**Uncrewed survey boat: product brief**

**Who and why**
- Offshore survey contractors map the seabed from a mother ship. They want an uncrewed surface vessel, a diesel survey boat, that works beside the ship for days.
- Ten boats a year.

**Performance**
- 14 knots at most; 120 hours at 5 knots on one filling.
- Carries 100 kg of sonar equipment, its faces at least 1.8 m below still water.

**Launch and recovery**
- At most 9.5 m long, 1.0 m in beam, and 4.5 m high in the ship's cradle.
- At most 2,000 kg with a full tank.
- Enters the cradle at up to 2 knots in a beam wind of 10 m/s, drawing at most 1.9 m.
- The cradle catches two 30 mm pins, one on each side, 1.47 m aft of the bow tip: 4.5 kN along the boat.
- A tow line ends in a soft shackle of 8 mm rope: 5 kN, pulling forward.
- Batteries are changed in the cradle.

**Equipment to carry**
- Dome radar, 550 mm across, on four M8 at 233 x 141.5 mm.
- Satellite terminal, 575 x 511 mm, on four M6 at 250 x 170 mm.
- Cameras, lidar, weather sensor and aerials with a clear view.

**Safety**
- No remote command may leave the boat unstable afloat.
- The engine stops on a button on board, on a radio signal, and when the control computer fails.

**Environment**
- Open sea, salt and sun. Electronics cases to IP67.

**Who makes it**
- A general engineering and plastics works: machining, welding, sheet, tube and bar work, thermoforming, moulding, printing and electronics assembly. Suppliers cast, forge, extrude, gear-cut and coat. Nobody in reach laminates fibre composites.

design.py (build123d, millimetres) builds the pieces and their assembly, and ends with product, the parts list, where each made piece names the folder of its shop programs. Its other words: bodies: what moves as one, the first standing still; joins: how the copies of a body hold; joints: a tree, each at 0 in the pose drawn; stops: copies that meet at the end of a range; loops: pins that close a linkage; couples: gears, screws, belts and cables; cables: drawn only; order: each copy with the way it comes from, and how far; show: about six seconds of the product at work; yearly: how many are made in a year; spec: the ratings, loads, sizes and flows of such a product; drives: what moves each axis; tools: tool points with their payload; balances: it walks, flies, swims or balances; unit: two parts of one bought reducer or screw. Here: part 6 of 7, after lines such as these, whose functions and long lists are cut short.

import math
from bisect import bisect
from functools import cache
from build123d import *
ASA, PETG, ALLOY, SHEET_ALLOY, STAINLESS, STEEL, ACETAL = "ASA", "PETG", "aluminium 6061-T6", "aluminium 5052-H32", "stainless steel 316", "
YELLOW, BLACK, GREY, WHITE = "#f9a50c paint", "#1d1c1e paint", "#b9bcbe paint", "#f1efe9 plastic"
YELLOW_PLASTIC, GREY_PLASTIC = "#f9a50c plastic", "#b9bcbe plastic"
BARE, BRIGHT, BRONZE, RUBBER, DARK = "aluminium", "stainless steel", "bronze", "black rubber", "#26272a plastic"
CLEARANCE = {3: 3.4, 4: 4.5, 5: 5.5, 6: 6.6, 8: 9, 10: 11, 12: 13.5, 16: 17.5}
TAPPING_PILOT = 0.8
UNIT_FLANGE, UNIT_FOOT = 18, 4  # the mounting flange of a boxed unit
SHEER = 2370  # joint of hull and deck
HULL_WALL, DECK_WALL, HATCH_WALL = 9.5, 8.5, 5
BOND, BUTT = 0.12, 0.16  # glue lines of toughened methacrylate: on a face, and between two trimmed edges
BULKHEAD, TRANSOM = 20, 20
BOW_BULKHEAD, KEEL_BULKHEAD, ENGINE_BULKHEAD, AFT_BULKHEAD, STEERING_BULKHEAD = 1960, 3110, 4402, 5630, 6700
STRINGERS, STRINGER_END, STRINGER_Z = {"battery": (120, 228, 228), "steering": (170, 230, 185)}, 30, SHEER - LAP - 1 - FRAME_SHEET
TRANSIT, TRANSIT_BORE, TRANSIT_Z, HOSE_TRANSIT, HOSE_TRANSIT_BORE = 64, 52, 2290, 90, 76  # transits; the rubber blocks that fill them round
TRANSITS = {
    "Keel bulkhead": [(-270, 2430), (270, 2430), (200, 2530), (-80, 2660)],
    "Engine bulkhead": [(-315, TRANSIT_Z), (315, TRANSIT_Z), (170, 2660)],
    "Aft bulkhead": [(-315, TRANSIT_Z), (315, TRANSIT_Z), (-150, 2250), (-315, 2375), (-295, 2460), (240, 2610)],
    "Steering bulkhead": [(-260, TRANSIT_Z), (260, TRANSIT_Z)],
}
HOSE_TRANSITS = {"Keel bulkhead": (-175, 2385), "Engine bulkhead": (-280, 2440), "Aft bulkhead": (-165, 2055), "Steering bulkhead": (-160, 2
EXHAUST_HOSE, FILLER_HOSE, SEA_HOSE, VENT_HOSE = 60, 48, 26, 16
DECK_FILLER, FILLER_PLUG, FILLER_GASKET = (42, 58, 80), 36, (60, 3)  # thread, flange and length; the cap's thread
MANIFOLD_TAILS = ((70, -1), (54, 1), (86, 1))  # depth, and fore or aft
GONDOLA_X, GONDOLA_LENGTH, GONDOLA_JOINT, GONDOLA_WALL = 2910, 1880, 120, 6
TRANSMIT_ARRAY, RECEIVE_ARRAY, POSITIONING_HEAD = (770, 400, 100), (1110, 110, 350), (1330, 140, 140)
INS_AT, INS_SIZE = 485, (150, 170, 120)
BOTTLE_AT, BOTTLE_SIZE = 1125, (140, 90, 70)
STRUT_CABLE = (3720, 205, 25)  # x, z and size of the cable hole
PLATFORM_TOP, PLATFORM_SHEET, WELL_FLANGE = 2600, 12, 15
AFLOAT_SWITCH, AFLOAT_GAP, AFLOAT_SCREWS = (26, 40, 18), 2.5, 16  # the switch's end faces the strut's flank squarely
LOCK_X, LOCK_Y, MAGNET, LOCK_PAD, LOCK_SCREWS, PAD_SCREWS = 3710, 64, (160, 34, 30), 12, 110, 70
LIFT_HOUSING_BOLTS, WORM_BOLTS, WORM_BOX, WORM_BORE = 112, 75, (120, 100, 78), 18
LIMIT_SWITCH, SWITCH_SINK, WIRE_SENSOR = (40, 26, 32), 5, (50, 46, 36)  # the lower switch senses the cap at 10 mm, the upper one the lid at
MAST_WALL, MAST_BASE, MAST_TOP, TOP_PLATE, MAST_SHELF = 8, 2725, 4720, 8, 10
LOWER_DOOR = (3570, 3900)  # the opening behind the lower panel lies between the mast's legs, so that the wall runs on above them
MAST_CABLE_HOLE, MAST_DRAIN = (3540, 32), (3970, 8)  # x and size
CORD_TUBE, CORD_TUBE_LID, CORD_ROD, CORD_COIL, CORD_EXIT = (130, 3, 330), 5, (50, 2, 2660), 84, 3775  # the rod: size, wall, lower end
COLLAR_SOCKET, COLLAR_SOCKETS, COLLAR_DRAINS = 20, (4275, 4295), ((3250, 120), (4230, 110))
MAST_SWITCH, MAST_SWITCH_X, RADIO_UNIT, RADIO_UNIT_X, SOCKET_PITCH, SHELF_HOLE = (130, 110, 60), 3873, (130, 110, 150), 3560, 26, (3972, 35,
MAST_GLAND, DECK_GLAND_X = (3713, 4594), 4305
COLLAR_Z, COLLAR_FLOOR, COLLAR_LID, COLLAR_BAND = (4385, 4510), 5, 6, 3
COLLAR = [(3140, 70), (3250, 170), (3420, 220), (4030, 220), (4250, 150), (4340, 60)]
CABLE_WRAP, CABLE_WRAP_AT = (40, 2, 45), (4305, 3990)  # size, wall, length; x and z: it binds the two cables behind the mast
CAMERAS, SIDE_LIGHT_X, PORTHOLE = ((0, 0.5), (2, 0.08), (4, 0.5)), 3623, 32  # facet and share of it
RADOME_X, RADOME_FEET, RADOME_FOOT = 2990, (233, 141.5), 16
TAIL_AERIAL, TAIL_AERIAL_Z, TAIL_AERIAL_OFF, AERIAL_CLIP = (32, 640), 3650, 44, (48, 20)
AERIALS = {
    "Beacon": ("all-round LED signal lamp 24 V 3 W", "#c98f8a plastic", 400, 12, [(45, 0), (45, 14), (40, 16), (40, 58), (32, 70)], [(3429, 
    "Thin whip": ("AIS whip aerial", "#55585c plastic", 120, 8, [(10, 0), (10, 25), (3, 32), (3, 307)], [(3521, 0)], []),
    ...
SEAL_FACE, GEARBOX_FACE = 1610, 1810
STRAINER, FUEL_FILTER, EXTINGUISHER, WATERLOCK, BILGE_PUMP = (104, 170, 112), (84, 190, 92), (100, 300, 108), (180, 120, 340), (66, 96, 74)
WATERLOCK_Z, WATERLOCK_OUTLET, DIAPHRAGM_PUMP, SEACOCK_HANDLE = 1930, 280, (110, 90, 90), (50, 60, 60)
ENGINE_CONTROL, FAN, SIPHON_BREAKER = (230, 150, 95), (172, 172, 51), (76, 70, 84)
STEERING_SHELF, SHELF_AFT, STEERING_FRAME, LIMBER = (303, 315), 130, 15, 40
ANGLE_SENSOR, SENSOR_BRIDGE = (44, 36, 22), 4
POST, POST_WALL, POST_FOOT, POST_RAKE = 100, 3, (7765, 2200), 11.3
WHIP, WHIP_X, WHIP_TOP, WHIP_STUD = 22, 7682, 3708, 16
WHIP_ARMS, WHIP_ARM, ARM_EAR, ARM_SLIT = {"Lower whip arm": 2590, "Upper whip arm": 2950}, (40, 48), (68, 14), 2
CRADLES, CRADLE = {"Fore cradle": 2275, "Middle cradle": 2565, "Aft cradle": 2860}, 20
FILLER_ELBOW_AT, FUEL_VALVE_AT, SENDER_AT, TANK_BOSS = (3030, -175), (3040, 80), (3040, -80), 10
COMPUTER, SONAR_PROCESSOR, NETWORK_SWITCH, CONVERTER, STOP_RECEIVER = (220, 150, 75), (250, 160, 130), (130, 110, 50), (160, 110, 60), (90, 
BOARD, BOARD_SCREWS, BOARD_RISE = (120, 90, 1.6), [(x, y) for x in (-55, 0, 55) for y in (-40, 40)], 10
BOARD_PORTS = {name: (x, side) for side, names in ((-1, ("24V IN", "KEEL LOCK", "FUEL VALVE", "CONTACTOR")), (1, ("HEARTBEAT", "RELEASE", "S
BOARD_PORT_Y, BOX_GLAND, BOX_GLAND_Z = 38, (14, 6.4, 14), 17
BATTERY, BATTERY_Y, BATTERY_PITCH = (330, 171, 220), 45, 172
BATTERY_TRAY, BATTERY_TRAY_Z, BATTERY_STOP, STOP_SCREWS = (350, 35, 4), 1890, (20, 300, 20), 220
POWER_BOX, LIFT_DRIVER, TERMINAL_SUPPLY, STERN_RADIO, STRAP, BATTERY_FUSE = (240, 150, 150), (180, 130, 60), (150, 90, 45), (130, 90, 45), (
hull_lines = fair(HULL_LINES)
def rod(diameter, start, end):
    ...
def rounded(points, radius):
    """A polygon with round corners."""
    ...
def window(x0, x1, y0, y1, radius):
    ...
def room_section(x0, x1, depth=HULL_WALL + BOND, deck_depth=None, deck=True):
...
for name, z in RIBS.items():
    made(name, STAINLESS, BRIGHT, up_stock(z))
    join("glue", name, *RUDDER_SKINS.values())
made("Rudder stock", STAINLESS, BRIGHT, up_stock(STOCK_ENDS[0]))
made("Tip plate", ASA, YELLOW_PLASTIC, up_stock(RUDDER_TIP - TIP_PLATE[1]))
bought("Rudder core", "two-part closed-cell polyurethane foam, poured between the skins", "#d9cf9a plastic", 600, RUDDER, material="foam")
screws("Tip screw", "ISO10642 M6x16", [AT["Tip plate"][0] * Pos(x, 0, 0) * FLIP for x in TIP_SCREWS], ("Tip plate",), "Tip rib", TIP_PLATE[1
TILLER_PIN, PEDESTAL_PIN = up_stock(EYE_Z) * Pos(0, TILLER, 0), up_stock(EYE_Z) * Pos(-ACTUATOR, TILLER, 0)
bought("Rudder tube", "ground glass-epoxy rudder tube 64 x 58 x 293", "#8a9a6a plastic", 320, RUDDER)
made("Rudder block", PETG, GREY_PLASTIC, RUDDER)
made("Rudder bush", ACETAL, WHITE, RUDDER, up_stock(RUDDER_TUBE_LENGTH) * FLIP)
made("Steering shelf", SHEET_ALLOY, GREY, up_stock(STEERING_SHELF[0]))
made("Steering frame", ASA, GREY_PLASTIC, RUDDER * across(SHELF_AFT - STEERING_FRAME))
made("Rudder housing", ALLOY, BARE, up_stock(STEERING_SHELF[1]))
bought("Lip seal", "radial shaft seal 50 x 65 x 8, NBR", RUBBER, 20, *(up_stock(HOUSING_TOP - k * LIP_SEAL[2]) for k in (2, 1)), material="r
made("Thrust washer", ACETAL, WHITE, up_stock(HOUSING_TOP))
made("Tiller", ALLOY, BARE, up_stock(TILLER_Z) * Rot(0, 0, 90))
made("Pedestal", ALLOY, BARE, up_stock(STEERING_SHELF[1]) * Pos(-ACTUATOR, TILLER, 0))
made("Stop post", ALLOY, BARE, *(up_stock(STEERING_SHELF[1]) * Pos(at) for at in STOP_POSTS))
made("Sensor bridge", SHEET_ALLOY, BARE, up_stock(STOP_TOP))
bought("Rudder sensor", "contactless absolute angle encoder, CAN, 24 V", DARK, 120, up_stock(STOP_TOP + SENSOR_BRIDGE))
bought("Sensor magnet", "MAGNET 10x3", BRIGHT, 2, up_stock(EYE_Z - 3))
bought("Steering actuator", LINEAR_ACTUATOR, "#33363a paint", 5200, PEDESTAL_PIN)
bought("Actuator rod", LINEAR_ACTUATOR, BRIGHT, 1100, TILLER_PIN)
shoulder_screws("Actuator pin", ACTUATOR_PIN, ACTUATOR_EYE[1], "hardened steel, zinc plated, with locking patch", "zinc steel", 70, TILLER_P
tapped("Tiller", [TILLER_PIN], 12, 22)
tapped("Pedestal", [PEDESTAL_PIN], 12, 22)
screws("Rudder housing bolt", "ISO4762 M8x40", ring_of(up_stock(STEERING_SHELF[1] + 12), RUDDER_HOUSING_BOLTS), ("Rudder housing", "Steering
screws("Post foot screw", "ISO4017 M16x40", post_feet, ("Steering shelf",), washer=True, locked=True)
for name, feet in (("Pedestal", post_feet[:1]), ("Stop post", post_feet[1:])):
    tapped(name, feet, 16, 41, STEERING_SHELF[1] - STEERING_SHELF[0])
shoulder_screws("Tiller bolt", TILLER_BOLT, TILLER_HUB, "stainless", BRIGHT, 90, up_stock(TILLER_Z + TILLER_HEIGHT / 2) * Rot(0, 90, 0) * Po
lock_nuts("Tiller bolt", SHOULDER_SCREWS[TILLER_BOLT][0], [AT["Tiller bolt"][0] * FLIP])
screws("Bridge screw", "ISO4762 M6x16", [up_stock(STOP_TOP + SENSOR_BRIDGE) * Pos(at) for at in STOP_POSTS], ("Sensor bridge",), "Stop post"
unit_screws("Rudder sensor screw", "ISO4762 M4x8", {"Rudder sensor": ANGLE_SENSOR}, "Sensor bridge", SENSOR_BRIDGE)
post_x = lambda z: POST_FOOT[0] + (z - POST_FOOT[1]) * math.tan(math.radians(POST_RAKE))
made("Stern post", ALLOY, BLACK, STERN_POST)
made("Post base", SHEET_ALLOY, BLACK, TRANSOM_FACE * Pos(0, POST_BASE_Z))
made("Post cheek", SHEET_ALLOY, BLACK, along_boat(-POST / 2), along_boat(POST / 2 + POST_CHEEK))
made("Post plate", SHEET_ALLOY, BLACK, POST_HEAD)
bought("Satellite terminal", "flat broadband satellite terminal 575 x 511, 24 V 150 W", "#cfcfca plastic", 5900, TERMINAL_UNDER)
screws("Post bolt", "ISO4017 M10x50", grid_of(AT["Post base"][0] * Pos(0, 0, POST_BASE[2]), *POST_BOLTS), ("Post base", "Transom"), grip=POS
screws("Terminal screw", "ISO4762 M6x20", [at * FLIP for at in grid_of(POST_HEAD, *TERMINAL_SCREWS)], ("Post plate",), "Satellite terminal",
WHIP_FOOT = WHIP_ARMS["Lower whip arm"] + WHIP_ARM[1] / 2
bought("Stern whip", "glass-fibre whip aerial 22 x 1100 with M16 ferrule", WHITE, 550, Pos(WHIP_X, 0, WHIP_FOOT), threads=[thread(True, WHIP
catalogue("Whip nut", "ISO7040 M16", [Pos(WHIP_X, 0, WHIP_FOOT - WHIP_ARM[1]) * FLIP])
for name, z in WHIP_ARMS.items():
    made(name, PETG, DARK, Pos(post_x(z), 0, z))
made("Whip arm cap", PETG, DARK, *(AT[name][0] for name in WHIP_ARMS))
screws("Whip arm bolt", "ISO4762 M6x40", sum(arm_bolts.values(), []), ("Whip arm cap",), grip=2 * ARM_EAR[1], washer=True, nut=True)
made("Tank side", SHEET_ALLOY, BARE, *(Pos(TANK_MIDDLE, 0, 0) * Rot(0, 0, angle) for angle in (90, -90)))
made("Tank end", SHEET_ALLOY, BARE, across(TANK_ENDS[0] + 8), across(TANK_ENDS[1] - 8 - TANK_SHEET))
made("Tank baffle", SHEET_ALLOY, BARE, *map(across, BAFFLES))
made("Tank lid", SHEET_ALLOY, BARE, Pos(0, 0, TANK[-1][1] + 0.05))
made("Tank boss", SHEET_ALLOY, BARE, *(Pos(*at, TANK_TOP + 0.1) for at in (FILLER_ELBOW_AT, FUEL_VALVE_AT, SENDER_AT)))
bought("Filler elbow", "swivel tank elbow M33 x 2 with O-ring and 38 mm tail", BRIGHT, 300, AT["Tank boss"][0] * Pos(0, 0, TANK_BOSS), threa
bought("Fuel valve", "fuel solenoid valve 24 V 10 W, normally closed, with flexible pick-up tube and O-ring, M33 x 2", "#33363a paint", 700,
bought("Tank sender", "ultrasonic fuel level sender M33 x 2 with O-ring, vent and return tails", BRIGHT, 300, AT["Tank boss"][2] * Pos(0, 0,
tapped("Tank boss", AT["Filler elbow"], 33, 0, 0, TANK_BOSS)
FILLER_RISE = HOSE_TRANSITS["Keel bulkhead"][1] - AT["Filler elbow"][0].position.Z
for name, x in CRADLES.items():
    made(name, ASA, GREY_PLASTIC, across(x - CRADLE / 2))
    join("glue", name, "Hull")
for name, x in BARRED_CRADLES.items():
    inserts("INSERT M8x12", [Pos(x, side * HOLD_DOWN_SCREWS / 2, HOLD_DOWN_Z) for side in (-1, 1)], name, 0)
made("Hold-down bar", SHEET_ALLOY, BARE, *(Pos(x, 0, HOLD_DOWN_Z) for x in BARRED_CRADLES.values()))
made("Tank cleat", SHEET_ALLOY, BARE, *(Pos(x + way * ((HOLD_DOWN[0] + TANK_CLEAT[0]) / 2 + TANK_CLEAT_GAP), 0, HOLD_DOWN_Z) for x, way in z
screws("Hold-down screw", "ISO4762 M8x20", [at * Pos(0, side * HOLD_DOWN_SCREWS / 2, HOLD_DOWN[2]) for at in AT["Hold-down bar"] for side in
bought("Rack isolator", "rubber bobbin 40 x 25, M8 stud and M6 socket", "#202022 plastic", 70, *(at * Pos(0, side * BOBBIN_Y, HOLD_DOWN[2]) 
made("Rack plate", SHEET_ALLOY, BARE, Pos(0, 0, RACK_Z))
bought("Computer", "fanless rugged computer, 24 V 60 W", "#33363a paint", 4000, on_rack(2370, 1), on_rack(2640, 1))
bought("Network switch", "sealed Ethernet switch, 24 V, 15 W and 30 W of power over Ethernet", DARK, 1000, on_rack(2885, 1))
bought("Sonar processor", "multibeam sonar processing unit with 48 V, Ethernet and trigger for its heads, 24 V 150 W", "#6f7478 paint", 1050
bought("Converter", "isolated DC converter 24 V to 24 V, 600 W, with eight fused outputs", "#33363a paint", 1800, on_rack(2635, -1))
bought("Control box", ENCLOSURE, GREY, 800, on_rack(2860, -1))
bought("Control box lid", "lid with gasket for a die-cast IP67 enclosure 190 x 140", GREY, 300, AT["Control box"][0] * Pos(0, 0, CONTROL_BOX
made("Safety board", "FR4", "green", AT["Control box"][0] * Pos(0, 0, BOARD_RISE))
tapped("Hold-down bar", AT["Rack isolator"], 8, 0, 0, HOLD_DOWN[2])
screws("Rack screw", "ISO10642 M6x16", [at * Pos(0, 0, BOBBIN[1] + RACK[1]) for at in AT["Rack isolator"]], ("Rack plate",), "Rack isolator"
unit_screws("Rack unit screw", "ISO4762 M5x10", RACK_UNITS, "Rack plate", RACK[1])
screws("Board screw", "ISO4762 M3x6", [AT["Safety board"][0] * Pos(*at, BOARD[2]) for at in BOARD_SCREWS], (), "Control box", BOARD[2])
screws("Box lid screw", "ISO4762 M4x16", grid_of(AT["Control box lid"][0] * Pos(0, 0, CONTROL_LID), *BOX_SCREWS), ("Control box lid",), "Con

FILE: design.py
def make_safety_board():
    with BuildPart() as board:
        with BuildSketch():
            Rectangle(*BOARD[:2])
            with Locations(BOARD_SCREWS):
                Circle(1.6, mode=Mode.SUBTRACT)
        extrude(amount=BOARD[2])
    return board.part


# ---------------------------------------------------------------- batteries, which lift straight out from under the aft cover

STOP_REACH = 1.5 * BATTERY_PITCH + BATTERY_STOP[0] / 2
TRAY_LENGTH = 2 * STOP_REACH + BATTERY_STOP[0]
BATTERY_AT = (STEERING_BULKHEAD - BOND - TRAY_LENGTH / 2, BATTERY_Y)
TRAY_FLOOR = Pos(*BATTERY_AT, BATTERY_TRAY_Z + BATTERY_TRAY[2])
FLOORS = {"Fore floor": BATTERY_AT[0] - STOP_REACH, "Aft floor": BATTERY_AT[0] + STOP_REACH}
made("Battery tray", SHEET_ALLOY, GREY, Pos(*BATTERY_AT, BATTERY_TRAY_Z) * Rot(0, 0, 90))
made("Battery stop", ACETAL, WHITE, *(TRAY_FLOOR * Pos(way * STOP_REACH, 0, 0) for way in (-1, 1)))
bought("Battery", "AGM battery 12 V 100 Ah with M8 terminals, terminal covers and central gas outlet", "#3b3e42 plastic", 31000, *(TRAY_FLOOR * Pos(k * BATTERY_PITCH, 0, 0) * Rot(0, 0, 90) for k in (-1, 0, 1)))
bought("Battery strap", "webbing battery strap 38 mm with cam buckle", "#1b1b1d fabric", 90, *(TRAY_FLOOR * Pos(k * BATTERY_PITCH + 45, 0, 0) for k in (-1, 0, 1)), material="fabric")
battery_post = lambda end: Pos(end * (BATTERY[0] / 2 - 30), 0, BATTERY[2] + 16)
bought("Battery fuse", "terminal fuse 200 A with insulating cap, M8", "#b3261e plastic", 90, *(at * battery_post(1) for at in AT["Battery"][1:]), threads=[thread(True, 8, 0, -10)])
tapped("Battery", AT["Battery fuse"], 8, 12)
pair("tie", "Battery strap", "Battery")
join("tie", "Battery strap", "Battery tray")
screws("Tray screw", "ISO4762 M8x35", [at * Pos(0, side * STOP_SCREWS / 2, BATTERY_STOP[2]) for at in AT["Battery stop"] for side in (-1, 1)], ("Battery stop", "Battery tray"), washer=True, sealed=True)
for k, (name, x) in enumerate(FLOORS.items()):
    made(name, ASA, GREY_PLASTIC, across(x - CRADLE / 2))
    join("glue", name, "Steering bulkhead" if k else "Hull")
    inserts("INSERT M8x12", AT["Tray screw washer"][2 * k:2 * k + 2], name, BATTERY_STOP[2] + BATTERY_TRAY[2])
bought("Power box", "power distribution box with two isolators, fuses and 24 V 100 A drive contactor with auxiliary contact", GREY, 6000, on_bulkhead("Aft bulkhead", True, 60, 2480))
bought("Lift driver", "programmable brushless motor driver 24 V 40 A with brake output, inputs for encoder, switches and key, CAN", "#33363a paint", 1500, on_bulkhead("Keel bulkhead", True, 0, 2220))
bought("Stop receiver", "radio emergency stop receiver, 24 V 3 W, two safety contacts", "#e0b020 plastic", 500, on_bulkhead("Bow bulkhead", True, -140, 2375))
bought("Stern radio", "UHF data radio with Iridium modem and GNSS receiver, PoE 12 W", "#33363a paint", 800, on_bulkhead("Steering bulkhead", True, -100, 2440))
bought("Terminal supply", "power injector for the satellite terminal, 24 V 200 W", "#33363a paint", 700, on_bulkhead("Steering bulkhead", True, 110, 2440))
WALL_UNITS |= {"Power box": POWER_BOX, "Lift driver": LIFT_DRIVER, "Stop receiver": STOP_RECEIVER, "Terminal supply": TERMINAL_SUPPLY, "Stern radio": STERN_RADIO}
# Their pilot holes are blind, so that the bulkheads stay tight
screws("Wall screw", "TAPPING 4.8x16", [at for unit, size in WALL_UNITS.items() for at in unit_feet(unit, size)])
for unit, size in WALL_UNITS.items():
    holes(unit, unit_feet(unit, size), CLEARANCE[5], UNIT_FOOT + 2)
    for at in unit_feet(unit, size):
        holes(min(BULKHEADS, key=lambda name: abs(BULKHEADS[name] - at.position.X)), [at * Pos(0, 0, -UNIT_FOOT)], round(4.8 * TAPPING_PILOT, 1), 14)


def floor_frame(name):
    x = FLOORS[name]
    with BuildPart() as frame:
        with BuildSketch():
            add(room_section(x - CRADLE / 2, x + CRADLE / 2, HULL_WALL + BOND / 2, deck=False))
            add(window(-400, 400, BATTERY_TRAY_Z, SHEER + 50, 0), mode=Mode.SUBTRACT)
            with Locations((0, hull_lines(x)[1] + HULL_WALL)):
                Circle(LIMBER / 2, mode=Mode.SUBTRACT)
        extrude(amount=CRADLE, dir=(0, 0, 1))
        add(drilled(name), mode=Mode.SUBTRACT)
    return frame.part


def make_fore_floor():
    return floor_frame("Fore floor")


def make_aft_floor():
    return floor_frame("Aft floor")


def make_battery_tray():
    return bent_strip("Battery tray", channel_path(*BATTERY_TRAY), BATTERY_TRAY[2], TRAY_LENGTH)


def make_battery_stop():
    return bar_of("Battery stop", BATTERY_STOP, 4)


def make_battery():
    with BuildPart() as case:
        with BuildSketch():
            RectangleRounded(*BATTERY[:2], 8)
        extrude(amount=BATTERY[2])
        chamfer(case.edges().group_by(Axis.Z)[-1], 2)
        add([battery_post(end) * rod(18, (0, 0, 0), (0, 0, -20)) for end in (-1, 1)])
        add(drilled("Battery"), mode=Mode.SUBTRACT)
    return case.part


def make_battery_fuse():
    radius, height = BATTERY_FUSE[0] / 2, BATTERY_FUSE[1]
    return revolved([(0, -10), (4, -10), (4, 0), (radius, 0), (radius, height - 3), (radius - 3, height), (0, height)])


def make_battery_strap():
    """Round the battery and its tray."""
    half = [(BATTERY_TRAY[0] / 2, -BATTERY_TRAY[2]), (BATTERY_TRAY[0] / 2, BATTERY_TRAY[1]), (BATTERY[0] / 2, BATTERY[2])]
    inside = rounded(half + [(-y, z) for y, z in half[::-1]], 2)
    with BuildPart() as loop:
        extrude(Plane.YZ.location * Face(inside.outer_wire().offset_2d(STRAP[1]), [inside.outer_wire()]), STRAP[0] / 2, both=True)
    return loop.part


def make_terminal_supply():
    return boxed("Terminal supply", TERMINAL_SUPPLY)


def make_stern_radio():
    return boxed("Stern radio", STERN_RADIO)


def make_power_box():
    return boxed("Power box", POWER_BOX)


def make_lift_driver():
    return boxed("Lift driver", LIFT_DRIVER, 6)


def make_stop_receiver():
    return boxed("Stop receiver", STOP_RECEIVER)


# ---------------------------------------------------------------- cables and hoses
# Their ties, bonded saddles and hose clips are left out

RED, ORANGE, BLUE, GREEN = "#b3261e rubber", "#d9741a rubber", "#27486f rubber", "#3f7d3a rubber"
FUEL_HOSE, WATER_HOSE = "#3a3a3c rubber", "#d9d9d2 rubber"
STERN_GLAND = AT["Deck gland"][2]


def cable(diameter, finish, *way, start="hull"):
    """A cable through a row of points, with a bend of three diameters or more at each; its first point lies on the body start."""
    points = [Vector(p) for p in way]
    ways = [(b - a).normalized() for a, b in zip(points, points[1:])]
    through = [(points[0], ways[0])]
    for corner, before, after in zip(points[1:], ways, ways[1:]):
        back = max(3.3 * diameter * math.tan(math.radians(before.get_angle(after)) / 2), diameter)
        through += [(corner - before * back, before), (corner + after * back, after)]
    through.append((points[-1], ways[-1]))
    moving = lambda k: start != "hull" and (k == 0 or start == "keel" and all(point.Z <= LID_TOP + 1 for point, _ in through[:k + 1]))
    return {"d": diameter, "finish": finish, "through": [[start if moving(k) else "hull", [round(v, 1) + 0.0 for v in point], [round(v, 3) + 0.0 for v in heading]] for k, (point, heading) in enumerate(through)]}


def lead(place, length=45):
    """Straight out of a socket."""
    return [place.position, (place * Pos(0, 0, length)).position]


def plug(name, size, along=0, copy=0, length=45):
    """Out of a boxed unit's socket, or a further one beside it."""
    return lead(socket_of(name, size, copy) * Pos(along, 0, -10 * bool(along)), length)


def on_top(name, size, x, y, length=60, copy=0):
    return lead(AT[name][copy] * Pos(x, y, size[2]), length)


def post(copy, end, length):
    """Up from a battery's terminal, or from the fuse on it."""
    return lead(AT["Battery"][copy] * battery_post(end) * Pos(0, 0, BATTERY_FUSE[1] * (copy > 0 < end)), length)


def via(bulkhead, transit, slot, length=50):
    """Aft through a transit: slot 0 is its middle."""
    y, z = TRANSITS[bulkhead + " bulkhead"][transit]
    off = Vector(0, 16 * bool(slot), 0).rotate(Axis.X, 60 * slot)
    return [Vector(BULKHEADS[bulkhead + " bulkhead"] + x, y, z) + off for x in (-length, BULKHEAD + length)]


def hose_via(bulkhead, length, off=0):
    """Aft through a bulkhead's hose transit."""
    y, z = HOSE_TRANSITS[bulkhead + " bulkhead"]
    return [Vector(BULKHEADS[bulkhead + " bulkhead"] + x, y + off, z) for x in (-length, BULKHEAD + length)]


def port_of(name, way, length=60):
    start = (ENGINE * ENGINE_TILT * Pos(ENGINE_PORTS[name])).position
    return [start, start + Vector(way) * length]


def power(slot, length=60):
    return on_top("Power box", POWER_BOX, 30 * (slot // 3) - 105, 45 * (slot % 3) - 45, length)


def forward(outlet, transit, slot, length):
    """From the power box to a transit, round to port and under the stringer if it is the lowest one, and forward into the engine bay."""
    start, (fore, aft) = power(outlet, length), via("Aft", transit, slot)
    return [*start, *[(start[1].X, -215, aft.Z)] * (transit == 0), (start[1].X, aft.Y, aft.Z), fore]


def to_keel_bay(outlet, slot, length, rise, transit=0):
    return [*forward(outlet, transit, slot, length), *([(5400, -305, TRANSIT_Z)] if transit else []), *back(via("Engine", 0, slot)), (4200, -235, TRANSIT_Z + rise)]


def terminal(name, length=68, rise=0):
    """From a terminal of the safety board out through its gland, and then up by rise."""
    x, side = BOARD_PORTS[name]
    way = lead(AT["Control box"][0] * Pos(x, side * (BOARD_PORT_Y + 4.7), BOX_GLAND_Z) * Rot(-90 * side, 0, 0), length)
    return way + [way[-1] + Vector(0, 0, rise)] * bool(rise)


def magnet_lead(side, y, length):
    return lead(Pos(LOCK_X - MAGNET[0] / 2, side * (LOCK_Y + y), PLATFORM_TOP + MAGNET[2] / 2) * Rot(0, -90, 0), length)


def socket(name, size, columns, slot, length):
    """Down into one of the sockets on a unit's top."""
    return back(lead(AT[name][0] * Pos(SOCKET_PITCH * (slot // 3 - (columns - 1) / 2), SOCKET_PITCH * (slot % 3 - 1), size[2] + 12), length))


def switch(slot, length=60):
    return socket("Mast switch", MAST_SWITCH, 5, slot, length)


def radio(slot, length=60):
    return socket("Radio unit", RADIO_UNIT, 4, slot, length)


def down_mast(side, off=0, shelf=True):
    """Through the shelf, down ahead of the duct's wall, and out past the mast's leg to the opening in the platform."""
    x, y = SHELF_HOLE[0], side * SHELF_HOLE[1] + off
    return [*([(x, y, SHELF_TOP + 110), (x, y, SHELF_Z - 100)] * shelf), (3997, side * 42 + off, 3050), (3997, side * 42 + off, 2690), (3997 + off, side * 150, 2670), (3925 + off, side * 200, 2650), (3900 + off, side * 200, 2530)]


def down_tail(y, rise, z):
    """From the back of a button down the mast's tail, forward through the wall's lower grommet, and down to z."""
    grommet_at = WALL_GROMMETS[0] * Pos(y, rise, 0)
    return [(4100, y - 15, 3220), *((grommet_at * Pos(0, 0, off)).position for off in (40, -33)), (4012 - rise, y, z)]


def steering(x, y, z):
    return (RUDDER * Pos(x, y, z)).position


def into_mast(side, slot, end):
    """From the collar through the mast's wall, and on to end, over the cord tube if that lies aft of it; slot 0 is the middle of the hole."""
    hole = mast_seat(MAST_CABLE_HOLE[0], COLLAR_MIDDLE, side) * Rot(0, 0, 60 * slot) * Pos(11 * bool(slot), 0, 0)
    return [(hole * Pos(0, 0, z)).position for z in (34 if slot else 45, -50)] + [(3810, side * 42, 4400 + 6 * slot)] * (Vector(end[0]).X > STRUT_CABLE[0]) + end


def up_post(off, z):
    return (post_x(z) - POST / 2 - 22, off, z)


def from_stern(slot):
    """In through the transom's gland."""
    gland = STERN_GLAND * Rot(0, 0, 180 * slot) * Pos(6, 0, 0)
    return [(gland * Pos(0, 0, z)).position for z in (75, -90)]


def to_rack(slot):
    """Forward along the starboard side."""
    return [p for name in ("Steering", "Aft", "Engine", "Keel") for p in via(name, 1, slot)[::-1]]


def under_aerial(name, copy=0, length=24):
    return behind(name, copy, stud_length(AERIALS[name][3] if name in AERIALS else 12), length)


def on_bottle(x, side, length):
    return back(lead(AT["Junction bottle"][0] * Pos(side * BOTTLE_SIZE[0] / 2, x, 45) * Rot(0, 90 * side, 0), length))


def under_loop(y, length):
    return lead(AT["Siphon breaker"][0] * Pos(y, -SIPHON_BREAKER[1] / 2, SIPHON_BREAKER[2] - SIPHON_BREAKER[0] / 2) * Rot(90, 0, 0), length)


def on_pump(copy, x, length):
    """Down from a diaphragm pump's suction tail."""
    return lead(AT["Diaphragm pump"][copy] * Pos(x, -DIAPHRAGM_PUMP[1] / 2, DIAPHRAGM_PUMP[2] / 2) * Rot(90, 0, 0), length)


def outlet_tail(copy, length):
    return back(lead(AT["Outlet valve"][copy] * Pos(50, 0, 45) * Rot(0, 90, 0), length))


def vent_tail(copy, length):
    return back(lead(AT["Vent elbow"][copy] * Pos(0, -40, 21) * Rot(90, 0, 0), length))


def on_actuator(x, length):
    return lead(PEDESTAL_PIN * Pos(x, -36, 45) * Rot(90, 0, 0), length)


def on_afloat_switch(x, length):
    return lead(AT["Afloat switch"][0] * Pos(x, -AFLOAT_SWITCH[1] / 2, AFLOAT_SWITCH[2] / 2) * Rot(90, 0, 0), length)


def gas_outlet(copy, x, length):
    return lead(AT["Battery"][copy] * Pos(x, -45, BATTERY[2]), length)


def on_sender(angle, length):
    return lead(AT["Tank sender"][0] * Rot(0, 0, angle) * Pos(30, 0, 12) * Rot(0, 90, 0), length)


back = lambda points: points[::-1]
behind = lambda name, copy, depth, length=22: lead(AT[name][copy] * Pos(0, 0, -depth) * FLIP, length)
camera = lambda side, k, length=22: behind("Camera", k + len(CAMERAS) * (side < 0), 55, length)

BATTERY_CABLES = [
    cable(12, RED, *post(0, 1, 45), *back(post(1, -1, 45))),
    cable(12, RUBBER, *post(0, -1, 110), (6190, 70, 2420), *back(power(15, 220))),
    cable(12, RED, *post(1, 1, 120), *back(power(18, 240))),
    cable(12, RUBBER, *post(2, -1, 150), (6350, 60, 2470), *back(power(16, 260))),
    cable(12, RED, *post(2, 1, 170), *back(power(19, 280))),
    cable(12, RED, *forward(2, 4, 1, 60), (5050, -300, 2300), *back(port_of("starter", PORT, 110))),
    cable(12, RUBBER, *forward(5, 4, 3, 75), (5400, -250, 2540), (5250, 250, 2500), *back(port_of("earth", STARBOARD, 150))),
    cable(14, RED, *forward(8, 4, 5, 90), (5380, -250, 2560), (5150, 220, 2540), *back(port_of("alternator", AFT, 130))),
]
POWER_CABLES = [
    cable(12, ORANGE, *to_keel_bay(0, 0, 55, 20), (3300, -170, 2335), *back(plug("Lift driver", LIFT_DRIVER, 0, length=65))),
    cable(12, ORANGE, *plug("Lift driver", LIFT_DRIVER, -50, length=110), *back(lead(AT["Lift gear motor"][0] * Pos(-40, -170, -WORM_BOX[2] / 2 - 40) * FLIP, 60))),
    cable(12, RED, *to_keel_bay(3, 1, 70, 45), (3300, -250, 2420), *back(via("Keel", 0, 0)), *back(plug("Converter", CONVERTER, 0, length=90))),
    cable(10, ORANGE, *lead(PEDESTAL_PIN * Pos(68, -36, 80) * Rot(90, 0, 0), 150), steering(-440, -170, 530), (6810, -235, 2320), *back(via("Steering", 0, 1)), (6470, -212, 2300), (6150, -240, 2530), *back(power(11, 150)), start="actuator"),
    cable(8, RUBBER, *power(14, 170), (6170, -225, 2545), (6520, -205, 2295), *via("Steering", 0, 3), (6800, -150, 2460), *back(on_top("Terminal supply", TERMINAL_SUPPLY, -45, 0, 50))),
    cable(7, RUBBER, *forward(1, 0, 5, 40), (4800, -300, 2300), (4560, -215, 2505), *back(plug("Air fan", FAN))),
    cable(7, RUBBER, *plug("Air fan", FAN, 30), *back(plug("Air fan", FAN, 0, 1))),
    cable(8, RUBBER, *forward(4, 0, 6, 80), (5420, -320, 2300), (5480, -100, 2570), *back(plug("Engine control", ENGINE_CONTROL, 0, length=50))),
    cable(6, RUBBER, *to_keel_bay(6, 3, 48, -10), (3300, -150, 2250), (3300, 170, 2260), *back(on_top("Diaphragm pump", DIAPHRAGM_PUMP, 0, -20, 45))),
    cable(6, RUBBER, *to_keel_bay(21, 5, 60, 55, 2), (3300, -262, 2415), *back(via("Keel", 0, 6)), (2900, -250, 2510), (2250, -205, 2510), (2170, 60, 2420), *back(on_top("Diaphragm pump", DIAPHRAGM_PUMP, -25, 15, 45, 1))),
    cable(6, RUBBER, *forward(7, 0, 4, 62), (4560, -300, 2310), (4450, -130, 2260), (4445, -30, 1900), *back(plug("Bilge pump", BILGE_PUMP, -20))),
    cable(6, RUBBER, *power(12, 50), (5850, 200, 2200), (5720, 190, 1990), *back(plug("Bilge pump", BILGE_PUMP, 20, 1, 70))),
    cable(6, RUBBER, *power(17, 190), (6190, -250, 2500), (6440, -215, 2290), *via("Steering", 0, 5), (6900, -120, 2200), (6880, -90, 2030), *back(plug("Bilge pump", BILGE_PUMP, -20, 2, 60))),
    cable(8, RUBBER, *back(switch(14, 150)), *down_mast(1, 3.5), (3400, 200, 2545), *back(via("Keel", 2, 1)), *back(on_top("Converter", CONVERTER, 0, -45, 110))),
    cable(8, RUBBER, *back(switch(1, 330)), *radio(10, 240)),
    cable(8, RUBBER, *plug("Converter", CONVERTER, 35, length=75), *back(plug("Sonar processor", SONAR_PROCESSOR, 0, length=40))),
    cable(6, RUBBER, *on_top("Converter", CONVERTER, -40, -45, 50), *back(terminal("24V IN", rise=93))),
    cable(6, RUBBER, *plug("Converter", CONVERTER, -35, length=60), (2600, -222, 2495), (2250, -210, 2495), *back(plug("Stop receiver", STOP_RECEIVER, -32, length=75))),
    *(cable(8, RUBBER, *on_top("Converter", CONVERTER, x, 45, 100), (AT["Converter"][0].position.X - x, 10, 2534), *back(lead(AT[name][copy] * Pos(0, 15 - size[1] / 2 - 6, size[2]), 45))) for x, name, size, copy in ((40, "Computer", COMPUTER, 0), (0, "Computer", COMPUTER, 1), (-40, "Network switch", NETWORK_SWITCH, 0))),
]
SIGNAL_CABLES = [
    # Stop loop and keel lock
    cable(6, ORANGE, *terminal("FUEL VALVE", rise=60), (FUEL_VALVE_AT[0], 1, 2451), *back(lead(AT["Fuel valve"][0] * Pos(0, -19, 55) * Rot(90, 0, 0), 60))),
    cable(6, ORANGE, *terminal("CONTACTOR", rise=75), (3000, -240, 2466), *via("Keel", 0, 1), (3300, -235, 2430), *back(to_keel_bay(9, 2, 78, 70))),
    cable(6, ORANGE, *terminal("RADIO STOP", 75), (2700, -236, 2470), (2250, -222, 2480), *back(plug("Stop receiver", STOP_RECEIVER, -17, length=90))),
    cable(6, ORANGE, *terminal("STOP BUTTON", 110), *via("Keel", 0, 2), (3900, -230, 2490), (3900, -225, 2635), (4010, -120, 2635), *back(down_tail(-3.3, -3.3, 2635)), *back(behind("Stop button", 0, 36, 30))),
    # The second channel, from behind the contactor through the receiver's and the button's second contacts to the engine's run solenoid; and the engine control's enable line
    cable(6, ORANGE, *to_keel_bay(22, 4, 80, 85, 2), (3300, -280, 2410), *back(via("Keel", 0, 5)), (2900, -262, 2490), (2250, -215, 2525), *back(plug("Stop receiver", STOP_RECEIVER, 17, length=115))),
    cable(6, ORANGE, *plug("Stop receiver", STOP_RECEIVER, 32, length=135), (2300, 0, 2560), (2900, 150, 2560), *via("Keel", 2, 5), (3400, 175, 2515), (3810, 225, 2515), (3810, 225, 2625), (4015, 130, 2625), *back(down_tail(3.3, -3.3, 2625)), *back(lead(AT["Stop button"][0] * Pos(-6, 4, -36) * FLIP, 25))),
    cable(6, ORANGE, *lead(AT["Stop button"][0] * Pos(6, 4, -36) * FLIP, 22), *down_tail(3.3, 3.3, 2640), (4015, 110, 2640), (4290, 130, 2640), (4290, 130, 2520), (4290, 300, 2330), *via("Engine", 1, 0), (4700, 300, 2250), *back(port_of("solenoid", STARBOARD, 110))),
    cable(6, ORANGE, *forward(23, 2, 0, 100), (5560, -170, 2380), *back(lead(AT["Engine control"][0] * Pos(ENGINE_CONTROL[0] / 2, -20, 55) * Rot(0, 90, 0), 45))),
    cable(6, RUBBER, *under_aerial("Short aerial"), (3950, -120, 4470), *into_mast(-1, 6, down_mast(1, -4.5)), (3400, 205, 2520), *back(via("Keel", 2, 3)), (2900, 130, 2545), (2300, -20, 2545), *back(plug("Stop receiver", STOP_RECEIVER, length=115))),
    cable(6, ORANGE, *terminal("KEEL LOCK", rise=83), (3010, -230, 2474), *via("Keel", 0, 3), (3240, -150, 2480), (3260, -150, 2630), (3540, -95, 2620), *back(magnet_lead(-1, 8, 40))),
    cable(6, ORANGE, *magnet_lead(-1, -8, 90), *back(magnet_lead(1, -8, 90))),
    cable(6, BLUE, *terminal("RELEASE", 90), *via("Keel", 0, 4), *back(plug("Lift driver", LIFT_DRIVER, -72, length=145))),
    cable(6, BLUE, *terminal("HEARTBEAT", rise=110), *back(lead(AT["Computer"][1] * Pos(80, 9 - COMPUTER[1] / 2, COMPUTER[2]), 52))),
    # Keel position and CAN
    cable(5, BLUE, *plug("Lift driver", LIFT_DRIVER, 40, length=70), (3400, 180, 2440), (3850, 180, 2500), (3850, 180, 2620), *back(lead(AT["Limit switch"][0] * Pos(0, LIMIT_SWITCH[1] / 2, 18) * Rot(-90, 0, 0), 40))),
    cable(5, BLUE, *plug("Lift driver", LIFT_DRIVER, 55, length=60), (3400, 200, 2430), (3935, 200, 2490), (3935, 190, 2620), *back(lead(AT["Draw-wire sensor"][0] * Pos(-17, WIRE_SENSOR[1] / 2, 18) * Rot(-90, 0, 0), 60))),
    cable(5, BLUE, *lead(AT["Limit switch"][1] * Pos(LIMIT_SWITCH[0] / 2, 0, 18) * Rot(0, 90, 0), 45), (3965, 15, 3800), (3972, 22, 3050), *down_mast(1, 9, False)[1:], (3400, 165, 2460), *back(plug("Lift driver", LIFT_DRIVER, 85, length=110))),
    cable(5, BLUE, *plug("Lift driver", LIFT_DRIVER, -25, length=75), (3400, -125, 2330), (3835, -150, 2400), (3835, -170, 2620), *back(on_afloat_switch(-6, 40))),
    cable(5, BLUE, *behind("Cradle key switch", 0, 36, 22), *down_tail(-3.3, 3.3, 2620), (4005, -150, 2620), (3860, -170, 2625), (3860, -150, 2400), (3400, -135, 2340), *back(plug("Lift driver", LIFT_DRIVER, -36, length=85))),
    cable(5, BLUE, *on_sender(110, 25), (3022, -28, 2480), (2860, 10, 2520), *back(lead(AT["Computer"][1] * Pos(95, 9 - COMPUTER[1] / 2, COMPUTER[2]), 60))),
    cable(1.5, BRIGHT, (3938, 0, CAP_Z), (3938, 0, PLATFORM_TOP + WIRE_SENSOR[2]), start="keel"),
    cable(6, BLUE, *plug("Computer", COMPUTER, 0, 0, 40), (2900, 245, 2420), *via("Keel", 1, 6), *back(plug("Lift driver", LIFT_DRIVER, 72, length=85))),
    cable(6, BLUE, *plug("Lift driver", LIFT_DRIVER, 25, length=95), (3500, 230, 2420), *via("Engine", 1, 6), (5400, 330, 2310), (5500, 200, 2570), *back(plug("Engine control", ENGINE_CONTROL, -40, length=60))),
    cable(6, BLUE, *on_actuator(52, 70), steering(-520, 60, 470), steering(-560, 230, 520), *back(via("Steering", 1, 6)), *back(via("Aft", 1, 6)), (5480, 290, 2480), *back(plug("Engine control", ENGINE_CONTROL, -80, length=45)), start="actuator"),
    cable(6, BLUE, *on_actuator(84, 70), steering(-300, 40, 520), steering(-20, 150, 490), *back(plug("Rudder sensor", ANGLE_SENSOR, length=40)), start="actuator"),
    *(cable(8, RUBBER, *lead(AT["Engine control"][0] * Pos(x, -ENGINE_CONTROL[1] / 2, 50) * Rot(90, 0, 0), 110), *back(port_of(port, UP, 150))) for x, port in ((40, "gear lever"), (-40, "throttle"))),
    cable(10, RUBBER, *on_top("Engine control", ENGINE_CONTROL, 60, 0, 90), (5300, -50, 2300), *back(port_of("harness", UP, 90))),
    cable(5, BLUE, *plug("Extinguisher", EXTINGUISHER, length=110), (AT["Engine control"][0] * Pos(-ENGINE_CONTROL[0] / 2, -30, EXTINGUISHER[2] / 2)).position),
    # Network
    *(cable(6, BLUE, *plug("Computer", COMPUTER, 60, copy, 40 + 10 * copy), *back(plug("Network switch", NETWORK_SWITCH, -50 + 14 * copy, length=60 + 10 * copy))) for copy in (0, 1)),
    cable(6, BLUE, *on_top("Sonar processor", SONAR_PROCESSOR, -90, -72, 30), *back(on_top("Network switch", NETWORK_SWITCH, -10, 0, 90))),
    cable(20, RUBBER, *plug("Network switch", NETWORK_SWITCH, 0, length=105), (3040, 270, 2430), (3400, 270, 2430), (4100, 190, 2440), (4305, 0, 2520), (DECK_GLAND_X, 0, 2900), (CABLE_WRAP_AT[0] - 5, 0, 3900), (CABLE_WRAP_AT[0] - 5, 0, 4050), (COLLAR_SOCKETS[0], 0, 4280), lead(AT["Collar socket"][0], 12)[1]),
    cable(10, RUBBER, *behind("Collar socket", 0, 14, 38), (4170, 65, 4430), (3950, 135, 4430), (3700, 135, COLLAR_MIDDLE), *into_mast(1, 0, switch(11))),
    cable(8, RUBBER, *behind("Collar socket", 1, 14, 60), (4170, -65, 4430), (3950, -135, 4430), (3700, -135, COLLAR_MIDDLE), *into_mast(-1, 0, radio(9))),
    cable(10, RUBBER, lead(AT["Collar socket"][1], 12)[1], (COLLAR_SOCKETS[1], 0, 4560), (4370, 0, 4560), (4360, 0, 4340), (CABLE_WRAP_AT[0] + 10.5, 0, 4050), (CABLE_WRAP_AT[0] + 10.5, 0, 3900), (4355, -30, 3510), (4270, -30, 3510), *back(lead(TRAILING_EDGE * Pos(TAIL_AERIAL_OFF, 0, 0) * FLIP, 50))),
    cable(8, RUBBER, (7800, 0, 3188), (7800, 0, 3090), (7850, 0, 3050), up_post(-34, 2990), up_post(-34, 2540), (7775, 120, 2440), *from_stern(1), (7450, 150, 2390), *back(on_top("Terminal supply", TERMINAL_SUPPLY, 20, 0, 160))),
    cable(6, BLUE, *on_top("Terminal supply", TERMINAL_SUPPLY, 55, 0, 60), (6825, 235, 2315), *to_rack(1), *back(plug("Network switch", NETWORK_SWITCH, 30, length=80))),
    cable(6, RUBBER, (WHIP_X, 0, WHIP_FOOT - WHIP_ARM[1] - 24), (WHIP_X, 0, 2515), (7750, 30, 2450), (7790, 130, 2400), *from_stern(2), (7300, -20, 2440), *back(on_top("Stern radio", STERN_RADIO, 35, 0, 120))),
    cable(6, BLUE, *on_top("Stern radio", STERN_RADIO, 0, -25, 70), (6835, 240, 2370), *to_rack(2), *back(plug("Network switch", NETWORK_SWITCH, 45, length=95))),
    cable(5, RUBBER, *lead(PUCK_AT * FLIP, 130), (6300, -200, 2580), (6570, -205, 2295), *via("Steering", 0, 0), (6830, -200, 2400), *back(on_top("Stern radio", STERN_RADIO, -35, 0, 70))),
    # Gondola. Between the strut's lid and the cord grip the cord makes 18 turns of 84 round its rod, and takes up the keel's stroke; drawn straight
    cable(12, BLUE, *plug("Junction bottle", BOTTLE_SIZE, length=60), (3860, 125, 205), (STRUT_CABLE[0], 125, STRUT_CABLE[1]), (STRUT_CABLE[0], 0, STRUT_CABLE[1]), (STRUT_CABLE[0], 0, 400), (CORD_EXIT, 0, 700), (CORD_EXIT, 0, LID_TOP - 20), (CORD_EXIT, 0, LID_TOP + 80),
          (STRUT_CABLE[0] + CORD_COIL / 2, 0, SHELF_Z), (STRUT_CABLE[0] + CORD_COIL / 2, 0, CORD_TOP + 70), (SHELF_HOLE[0] - 20, -SHELF_HOLE[1], CORD_TOP + 70), *down_mast(-1)[:-1], (3900, -200, 2500), (3450, -200, 2510), (3300, -60, 2440), (3260, 190, 2440),
          *back(via("Keel", 2, 0, 70)), (2700, -40, 2600), *back(on_top("Sonar processor", SONAR_PROCESSOR, 90, 72, 80)), start="keel"),
    cable(8, BLUE, *plug("Attitude unit", INS_SIZE, length=60), *on_bottle(0, 1, 85), start="keel"),
    cable(12, BLUE, (3780, -TRANSMIT_ARRAY[2] / 2, 50), (3780, -190, 50), (3780, -190, 185), *on_bottle(-20, -1, 120), start="keel"),
    cable(12, BLUE, (GONDOLA_X + RECEIVE_ARRAY[0] - RECEIVE_ARRAY[1] / 2, -150, 50), (3890, -150, 50), (3890, -150, 185), *on_bottle(20, -1, 80), start="keel"),
    cable(8, BLUE, (GONDOLA_X + POSITIONING_HEAD[0] + POSITIONING_HEAD[1] / 2, 0, 60), (4580, 0, 60), (4580, 0, 215), (4200, 0, 240), *back(on_top("Junction bottle", BOTTLE_SIZE, 0, 0, 45)), start="keel"),
    # The hull anodes are bonded to each other, to the shaft bracket and to the rudder stock
    cable(4, GREEN, *lead(AT["Anode bolt nut"][1] * Pos(0, 0, 11), 30), *back(lead(AT["Anode bolt nut"][2] * Pos(0, 0, 11), 30))),
    cable(4, GREEN, *lead(AT["Anode bolt nut"][3] * Pos(0, 0, 11), 30), steering(200, 0, 16), steering(108, 0, 15), steering(108, 0, 90), steering(60, 70, 90), steering(-130, 60, 90), *back(lead(AT["Bracket bolt nut"][2] * Pos(9, 0, 5) * Rot(0, 80, 0), 80))),
    cable(4, GREEN, *lead(AT["Tiller bolt nut"][0] * Pos(0, 0, 14), 30), steering(-80, -110, 400), steering(60, -130, 400), steering(190, -80, 330), *back(lead(AT["Anode bolt nut"][0] * Pos(0, 0, 11), 60)), start="rudder"),
    # Mast head
    *(cable(5, RUBBER, *under_aerial(name, copy), (min(AT[name][copy].position.X, 3950), 10 * slot - 25, 4640), *radio(slot, 300)) for slot, (name, copy) in
      enumerate((("Thin whip", 0), ("Positioning aerial", 0), ("Backup aerial", 0), ("Positioning aerial", 1), ("Long aerial", 0)))),

    cable(5, RUBBER, *under_aerial("Beacon"), (3800, -22, 4600), *switch(4)),
    cable(5, RUBBER, *under_aerial("Weather sensor"), (3950, 0, 4660), *radio(11, 300)),

    cable(8, RUBBER, *under_aerial("Rod aerial", 1), (3905, -125, 4630), (3800, -150, 4535), *((AT["Deck gland"][0] * Pos(0, 0, z)).position for z in (65, -60)), *radio(6, 220)),
    cable(8, RUBBER, *under_aerial("Rod aerial", 0), (3670, 160, 4630), *((AT["Deck gland"][3] * Pos(0, 0, z)).position for z in (70, -60)), *radio(8, 220)),
    *(cable(5, RUBBER, *camera(side, 0), (3300, side * 85, COLLAR_MIDDLE), (3470, side * 112, COLLAR_MIDDLE), *into_mast(side, 3, switch(1 + side))) for side in (-1, 1)),
    *(cable(5, RUBBER, *camera(side, 1, 35), *into_mast(side, 1, switch(4 + side))) for side in (-1, 1)),
    *(cable(5, RUBBER, *camera(side, 2), (4170, side * 70, COLLAR_MIDDLE), (3950, side * 120, COLLAR_MIDDLE), *into_mast(side, 2, switch(7 + side))) for side in (-1, 1)),
    *(cable(5, RUBBER, *behind("Side light", side < 0, 35, 45), *into_mast(side, 5, switch(9 + (side > 0)))) for side in (-1, 1)),
    cable(5, RUBBER, *under_aerial("Lidar"), (3320, -70, 4460), (3470, -110, 4470), *into_mast(-1, 4, switch(12))),
    cable(5, RUBBER, *under_aerial("Lidar", 1), (4150, 85, 4470), (3950, 128, 4480), *into_mast(1, 1.5, switch(13))),
    cable(5, RUBBER, *under_aerial("Long aerial", 1), (4170, 70, 4460), (3950, 120, 4470), *into_mast(1, 6, radio(5))),
    cable(6, RUBBER, (RADOME_X + 245, 0, TRAY_TOP + 40), (RADOME_X + 245, 0, TRAY_TOP + 8), (COVER_CHANNEL_X, 0, TRAY_TOP + 8), (COVER_CHANNEL_X, 0, 4425), (3330, 75, 4425), (3470, 110, 4425), *into_mast(1, 4, switch(7))),
]
# A slack line from the collar to the eye on deck
STAY = {"d": 4, "finish": "#3a3a3c rubber", "through": [["hull", [COLLAR[-1][0] - 10, 0, COLLAR_Z[0]], [0.36, -0.04, -0.93]], ["hull", [round(v, 1) for v in (EYE_SEAT * Pos(-14, 0, 38)).position], [0.72, -0.06, -0.69]]]}
HOSES = [
    cable(10, FUEL_HOSE, *lead(AT["Fuel valve"][0] * Pos(0, 0, 90), 40), (3010, 200, 2480), *via("Keel", 1, 5, 40), *via("Engine", 1, 5), *back(plug("Fuel filter", FUEL_FILTER, length=60))),
    cable(10, FUEL_HOSE, *lead(AT["Fuel filter"][0] * Pos(0, 60, FUEL_FILTER[2]), 90), *back(port_of("fuel", STARBOARD, 90))),
    cable(8, FUEL_HOSE, *port_of("return", STARBOARD, 140), *back(via("Engine", 1, 3)), *back(via("Keel", 1, 3, 35)), (3085, 150, 2365), *back(on_sender(55, 50))),
    # The filler hose falls all the way to the tank; the tank's vent and the batteries' gas hose rise all the way to the mast
    cable(FILLER_HOSE, FUEL_HOSE, (FILLER_SEAT * Pos(0, 0, -DECK_FILLER[2])).position, (FILLER_SEAT * Pos(0, 0, -DECK_FILLER[2] - 50)).position, (3670, -172, 2415), Vector(3230, *HOSE_TRANSITS["Keel bulkhead"]), (AT["Filler elbow"][0] * Pos(70, 0, FILLER_RISE)).position),
    cable(VENT_HOSE, FUEL_HOSE, *lead(AT["Tank sender"][0] * Pos(0, 0, 44), TRANSITS["Keel bulkhead"][3][1] - AT["Tank sender"][0].position.Z - 44), via("Keel", 3, 0)[1], (3350, 10, 2675), *vent_tail(0, 600)),
    *(cable(8, RUBBER, *gas_outlet(copy, 85, 60), *back(gas_outlet(copy - 1, 55, 60))) for copy in (1, 2)),
    cable(VENT_HOSE, RUBBER, *gas_outlet(0, 85, 330), (5950, 240, 2595), *back(via("Aft", 5, 0)), *back(via("Engine", 2, 0)), (3992, 115, 2655), (3992, 0, 2655), *((WALL_GROMMETS[1] * Pos(0, 0, z)).position for z in (-70, 64)), (4095, 12, 3250), (4095, 12, 3450), *vent_tail(1, 50)),
    # Sea water: seacock, strainer, the engine's pump and cooler, the vented loop, and back into the exhaust; the loop also feeds the shaft's seal and bearing
    cable(SEA_HOSE, WATER_HOSE, *lead(AT["Seacock"][0] * Pos(0, 0, 90), 90), (4540, -130, 1900), (4670, -290, 2020), (4670, -290, 2265), *back(plug("Water strainer", STRAINER, length=100))),
    cable(SEA_HOSE, WATER_HOSE, *lead(AT["Water strainer"][0] * Pos(STRAINER[0] / 2, 20, STRAINER[2] - STRAINER[0] / 2) * Rot(0, 90, 0), 27), *back(port_of("water", FORE, 90))),
    cable(SEA_HOSE, WATER_HOSE, *port_of("to loop", UP, 170), *back(under_loop(-14, 100))),
    cable(SEA_HOSE, WATER_HOSE, *under_loop(14, 170), *back(port_of("from loop", UP, 170))),
    cable(8, WATER_HOSE, *on_top("Siphon breaker", SIPHON_BREAKER, 0, 0, 60), (5470, -80, 2300), *back(lead(on_shaft(SEAL_FACE - 14) * Pos(34, 0, 0) * Rot(0, 90, 0), 100))),
    cable(8, RUBBER, *plug("Seacock handle", SEACOCK_HANDLE, length=120), (4560, -150, 2200), (4570, -130, 1900), (AT["Seacock"][0] * Pos(34, 0, 190)).position, (AT["Seacock"][0] * Pos(34, 0, 110)).position),
    # Each bay but the bow has a bilge pump
    cable(SEA_HOSE, WATER_HOSE, *on_pump(0, 0, 150), (3180, 60, 1750), (3180, 0, 1660), (3180, 0, 1580)),
    cable(SEA_HOSE, WATER_HOSE, *on_top("Diaphragm pump", DIAPHRAGM_PUMP, -30, 20, 110), (3330, -280, 2302), lead(manifold_tail(*MANIFOLD_TAILS[0]))[0]),
    cable(SEA_HOSE, WATER_HOSE, *on_pump(1, 0, 150), (2025, 30, 1750), (2025, 0, 1660), (2025, 0, 1575)),
    cable(SEA_HOSE, WATER_HOSE, *on_top("Diaphragm pump", DIAPHRAGM_PUMP, 30, 20, 60, 1), *outlet_tail(0, 150)),
    cable(SEA_HOSE, WATER_HOSE, *plug("Bilge pump", BILGE_PUMP, length=400), (4520, -135, 2260), (4560, -150, 2420), *back(hose_via("Engine", 90, 15)), *back(lead(manifold_tail(*MANIFOLD_TAILS[2]), 420))),
    cable(SEA_HOSE, WATER_HOSE, *plug("Bilge pump", BILGE_PUMP, copy=1, length=470), (5800, -60, 2350), (5850, -315, 2375), via("Aft", 3, 0, 90)[0], (5200, -315, 2400), *back(hose_via("Engine", 90, -15)), (3960, -305, 2302), lead(manifold_tail(*MANIFOLD_TAILS[1]))[0]),
    cable(SEA_HOSE, WATER_HOSE, *plug("Bilge pump", BILGE_PUMP, copy=2, length=100), (6930, -40, 2060), (6960, -60, 2380), (7400, -60, 2400), (7480, 40, 2350), *outlet_tail(1, 150)),
    # The exhaust falls 70 into the waterlock, which lies wholly under the engine's outlet, and then rises to a neck 330 above the water
    cable(EXHAUST_HOSE, RUBBER, port_of("exhaust", AFT)[0], hose_via("Aft", 30)[0], (AT["Waterlock"][0] * Pos(0, WATERLOCK_INLET, 60)).position),
    cable(EXHAUST_HOSE, RUBBER, *lead(AT["Waterlock"][0] * Pos(0, 150, WATERLOCK_OUTLET) * Rot(-90, 0, 0), 520), (6480, *HOSE_TRANSITS["Steering bulkhead"]), hose_via("Steering", 110)[1], *back(lead(AT["Exhaust outlet"][0] * Pos(0, 0, -TRANSOM - 75) * FLIP, 120))),
]


# ---------------------------------------------------------------- order of assembly


def place_of(copy):
    name, number = copy.rsplit("-", 1)
    return AT[name][int(number) - 1]


def axis_of(place, way=UP):
    return [round(v, 6) + 0.0 for v in (place * Pos(way)).position - place.position]


def put(way, travel, *names):
    """One step for each name, with all its copies."""
    return [{"put": each(name), "from": list(way), "travel": travel} for name in names]


def together(way, travel, *names):
    return [{"put": each(*names), "from": list(way), "travel": travel}]


def fit(travel, *names):
    """Each copy goes in along its own axis; a negative travel comes from its underside."""
    steps = []
    for name in names:
        ways = {}
        for copy in each(name):
            ways.setdefault(tuple(axis_of(place_of(copy), UP if travel > 0 else DOWN)), []).append(copy)
        steps += [{"put": alike, "from": list(way), "travel": abs(travel)} for way, alike in ways.items()]
    return steps


def reach_in(travel, aside, *names, rise=1000):
    """Each copy comes from above, then inward by aside, then along its own axis."""
    return [{"put": [copy], "path": [axis_of(place_of(copy), (0, 0, travel)), *([[0, math.copysign(aside, place_of(copy).position.Y), 0]] if aside else []), [0, 0, rise]]} for copy in each(*names)]


def fasten(*names, more=10):
    steps = []
    for name in names:
        travel = sizes_of(PIECES[full(name)]["bought"])[2] + more
        steps += fit(travel, *(name + part for part in (" washer", "", " nut washer", " nut") if full(name + part) in AT))
    return steps


def hang(*units):
    """Each unit goes onto its bulkhead, and is screwed on."""
    owners = [unit for name, size in WALL_UNITS.items() for unit in each(name) for _ in range(len(unit_feet(name, size)) // len(AT[name]))]
    return [step for unit in units for step in (*reach_in(8, 0, unit), *fit(25, *(screw for screw, owner in zip(each("Wall screw"), owners) if owner == unit)))]


def out_of_door(travel, name):
    """Each copy comes in by the mast's lower opening, past the cord rod, and down onto its leg."""
    lane = lambda x: min(LOWER_DOOR, key=lambda edge: abs(edge - x)) + math.copysign(50, sum(LOWER_DOOR) / 2 - x)
    return [{"put": [copy], "path": [[0, 0, travel], [round(lane(place_of(copy).position.X) - place_of(copy).position.X), 0, 0], [0, 400, 0]]} for copy in each(name)]


def melt_in(travel, *pieces):
    """The inserts of these pieces."""
    return fit(travel, *(copy for piece in pieces for copy in INSERTS[piece]))


def group(name, way, travel, *steps):
    return [{"group": name, "steps": sum(steps, [])}, {"put": ["@" + name], "from": list(way), "travel": travel}]


def copies_in(steps):
    return [copy for step in steps for copy in (copies_in(step["steps"]) if "group" in step else step["put"]) if copy[0] != "@"]


def first(name):
    return [{"put": each(name)}]


def aerials_on(z):
    """The aerials on the plate at that height, then their nuts."""
    names = ["Backup aerial", *AERIALS]
    return fit(35, *(copy for copy in each(*names, *(name + " nut" for name in names)) if z - 10 < place_of(copy).position.Z <= z))


UP_SHAFT, DOWN_SHAFT, OFF_SHAFT = axis_of(SHAFT_LINE), axis_of(SHAFT_LINE, DOWN), axis_of(SHAFT_LINE, AFT)
UP_STOCK, DOWN_STOCK = axis_of(RUDDER), axis_of(RUDDER, DOWN)

STERN_PUMP = "Bilge pump-3"
LOW_TRANSITS, MIDDLE_TRANSITS, HIGH_TRANSITS = ([copy for copy in each("Cable transit") if low <= place_of(copy).position.Z < high] for low, high in ((0, STRINGER_Z), (STRINGER_Z, PLATFORM_TOP), (PLATFORM_TOP, MAST_BASE)))
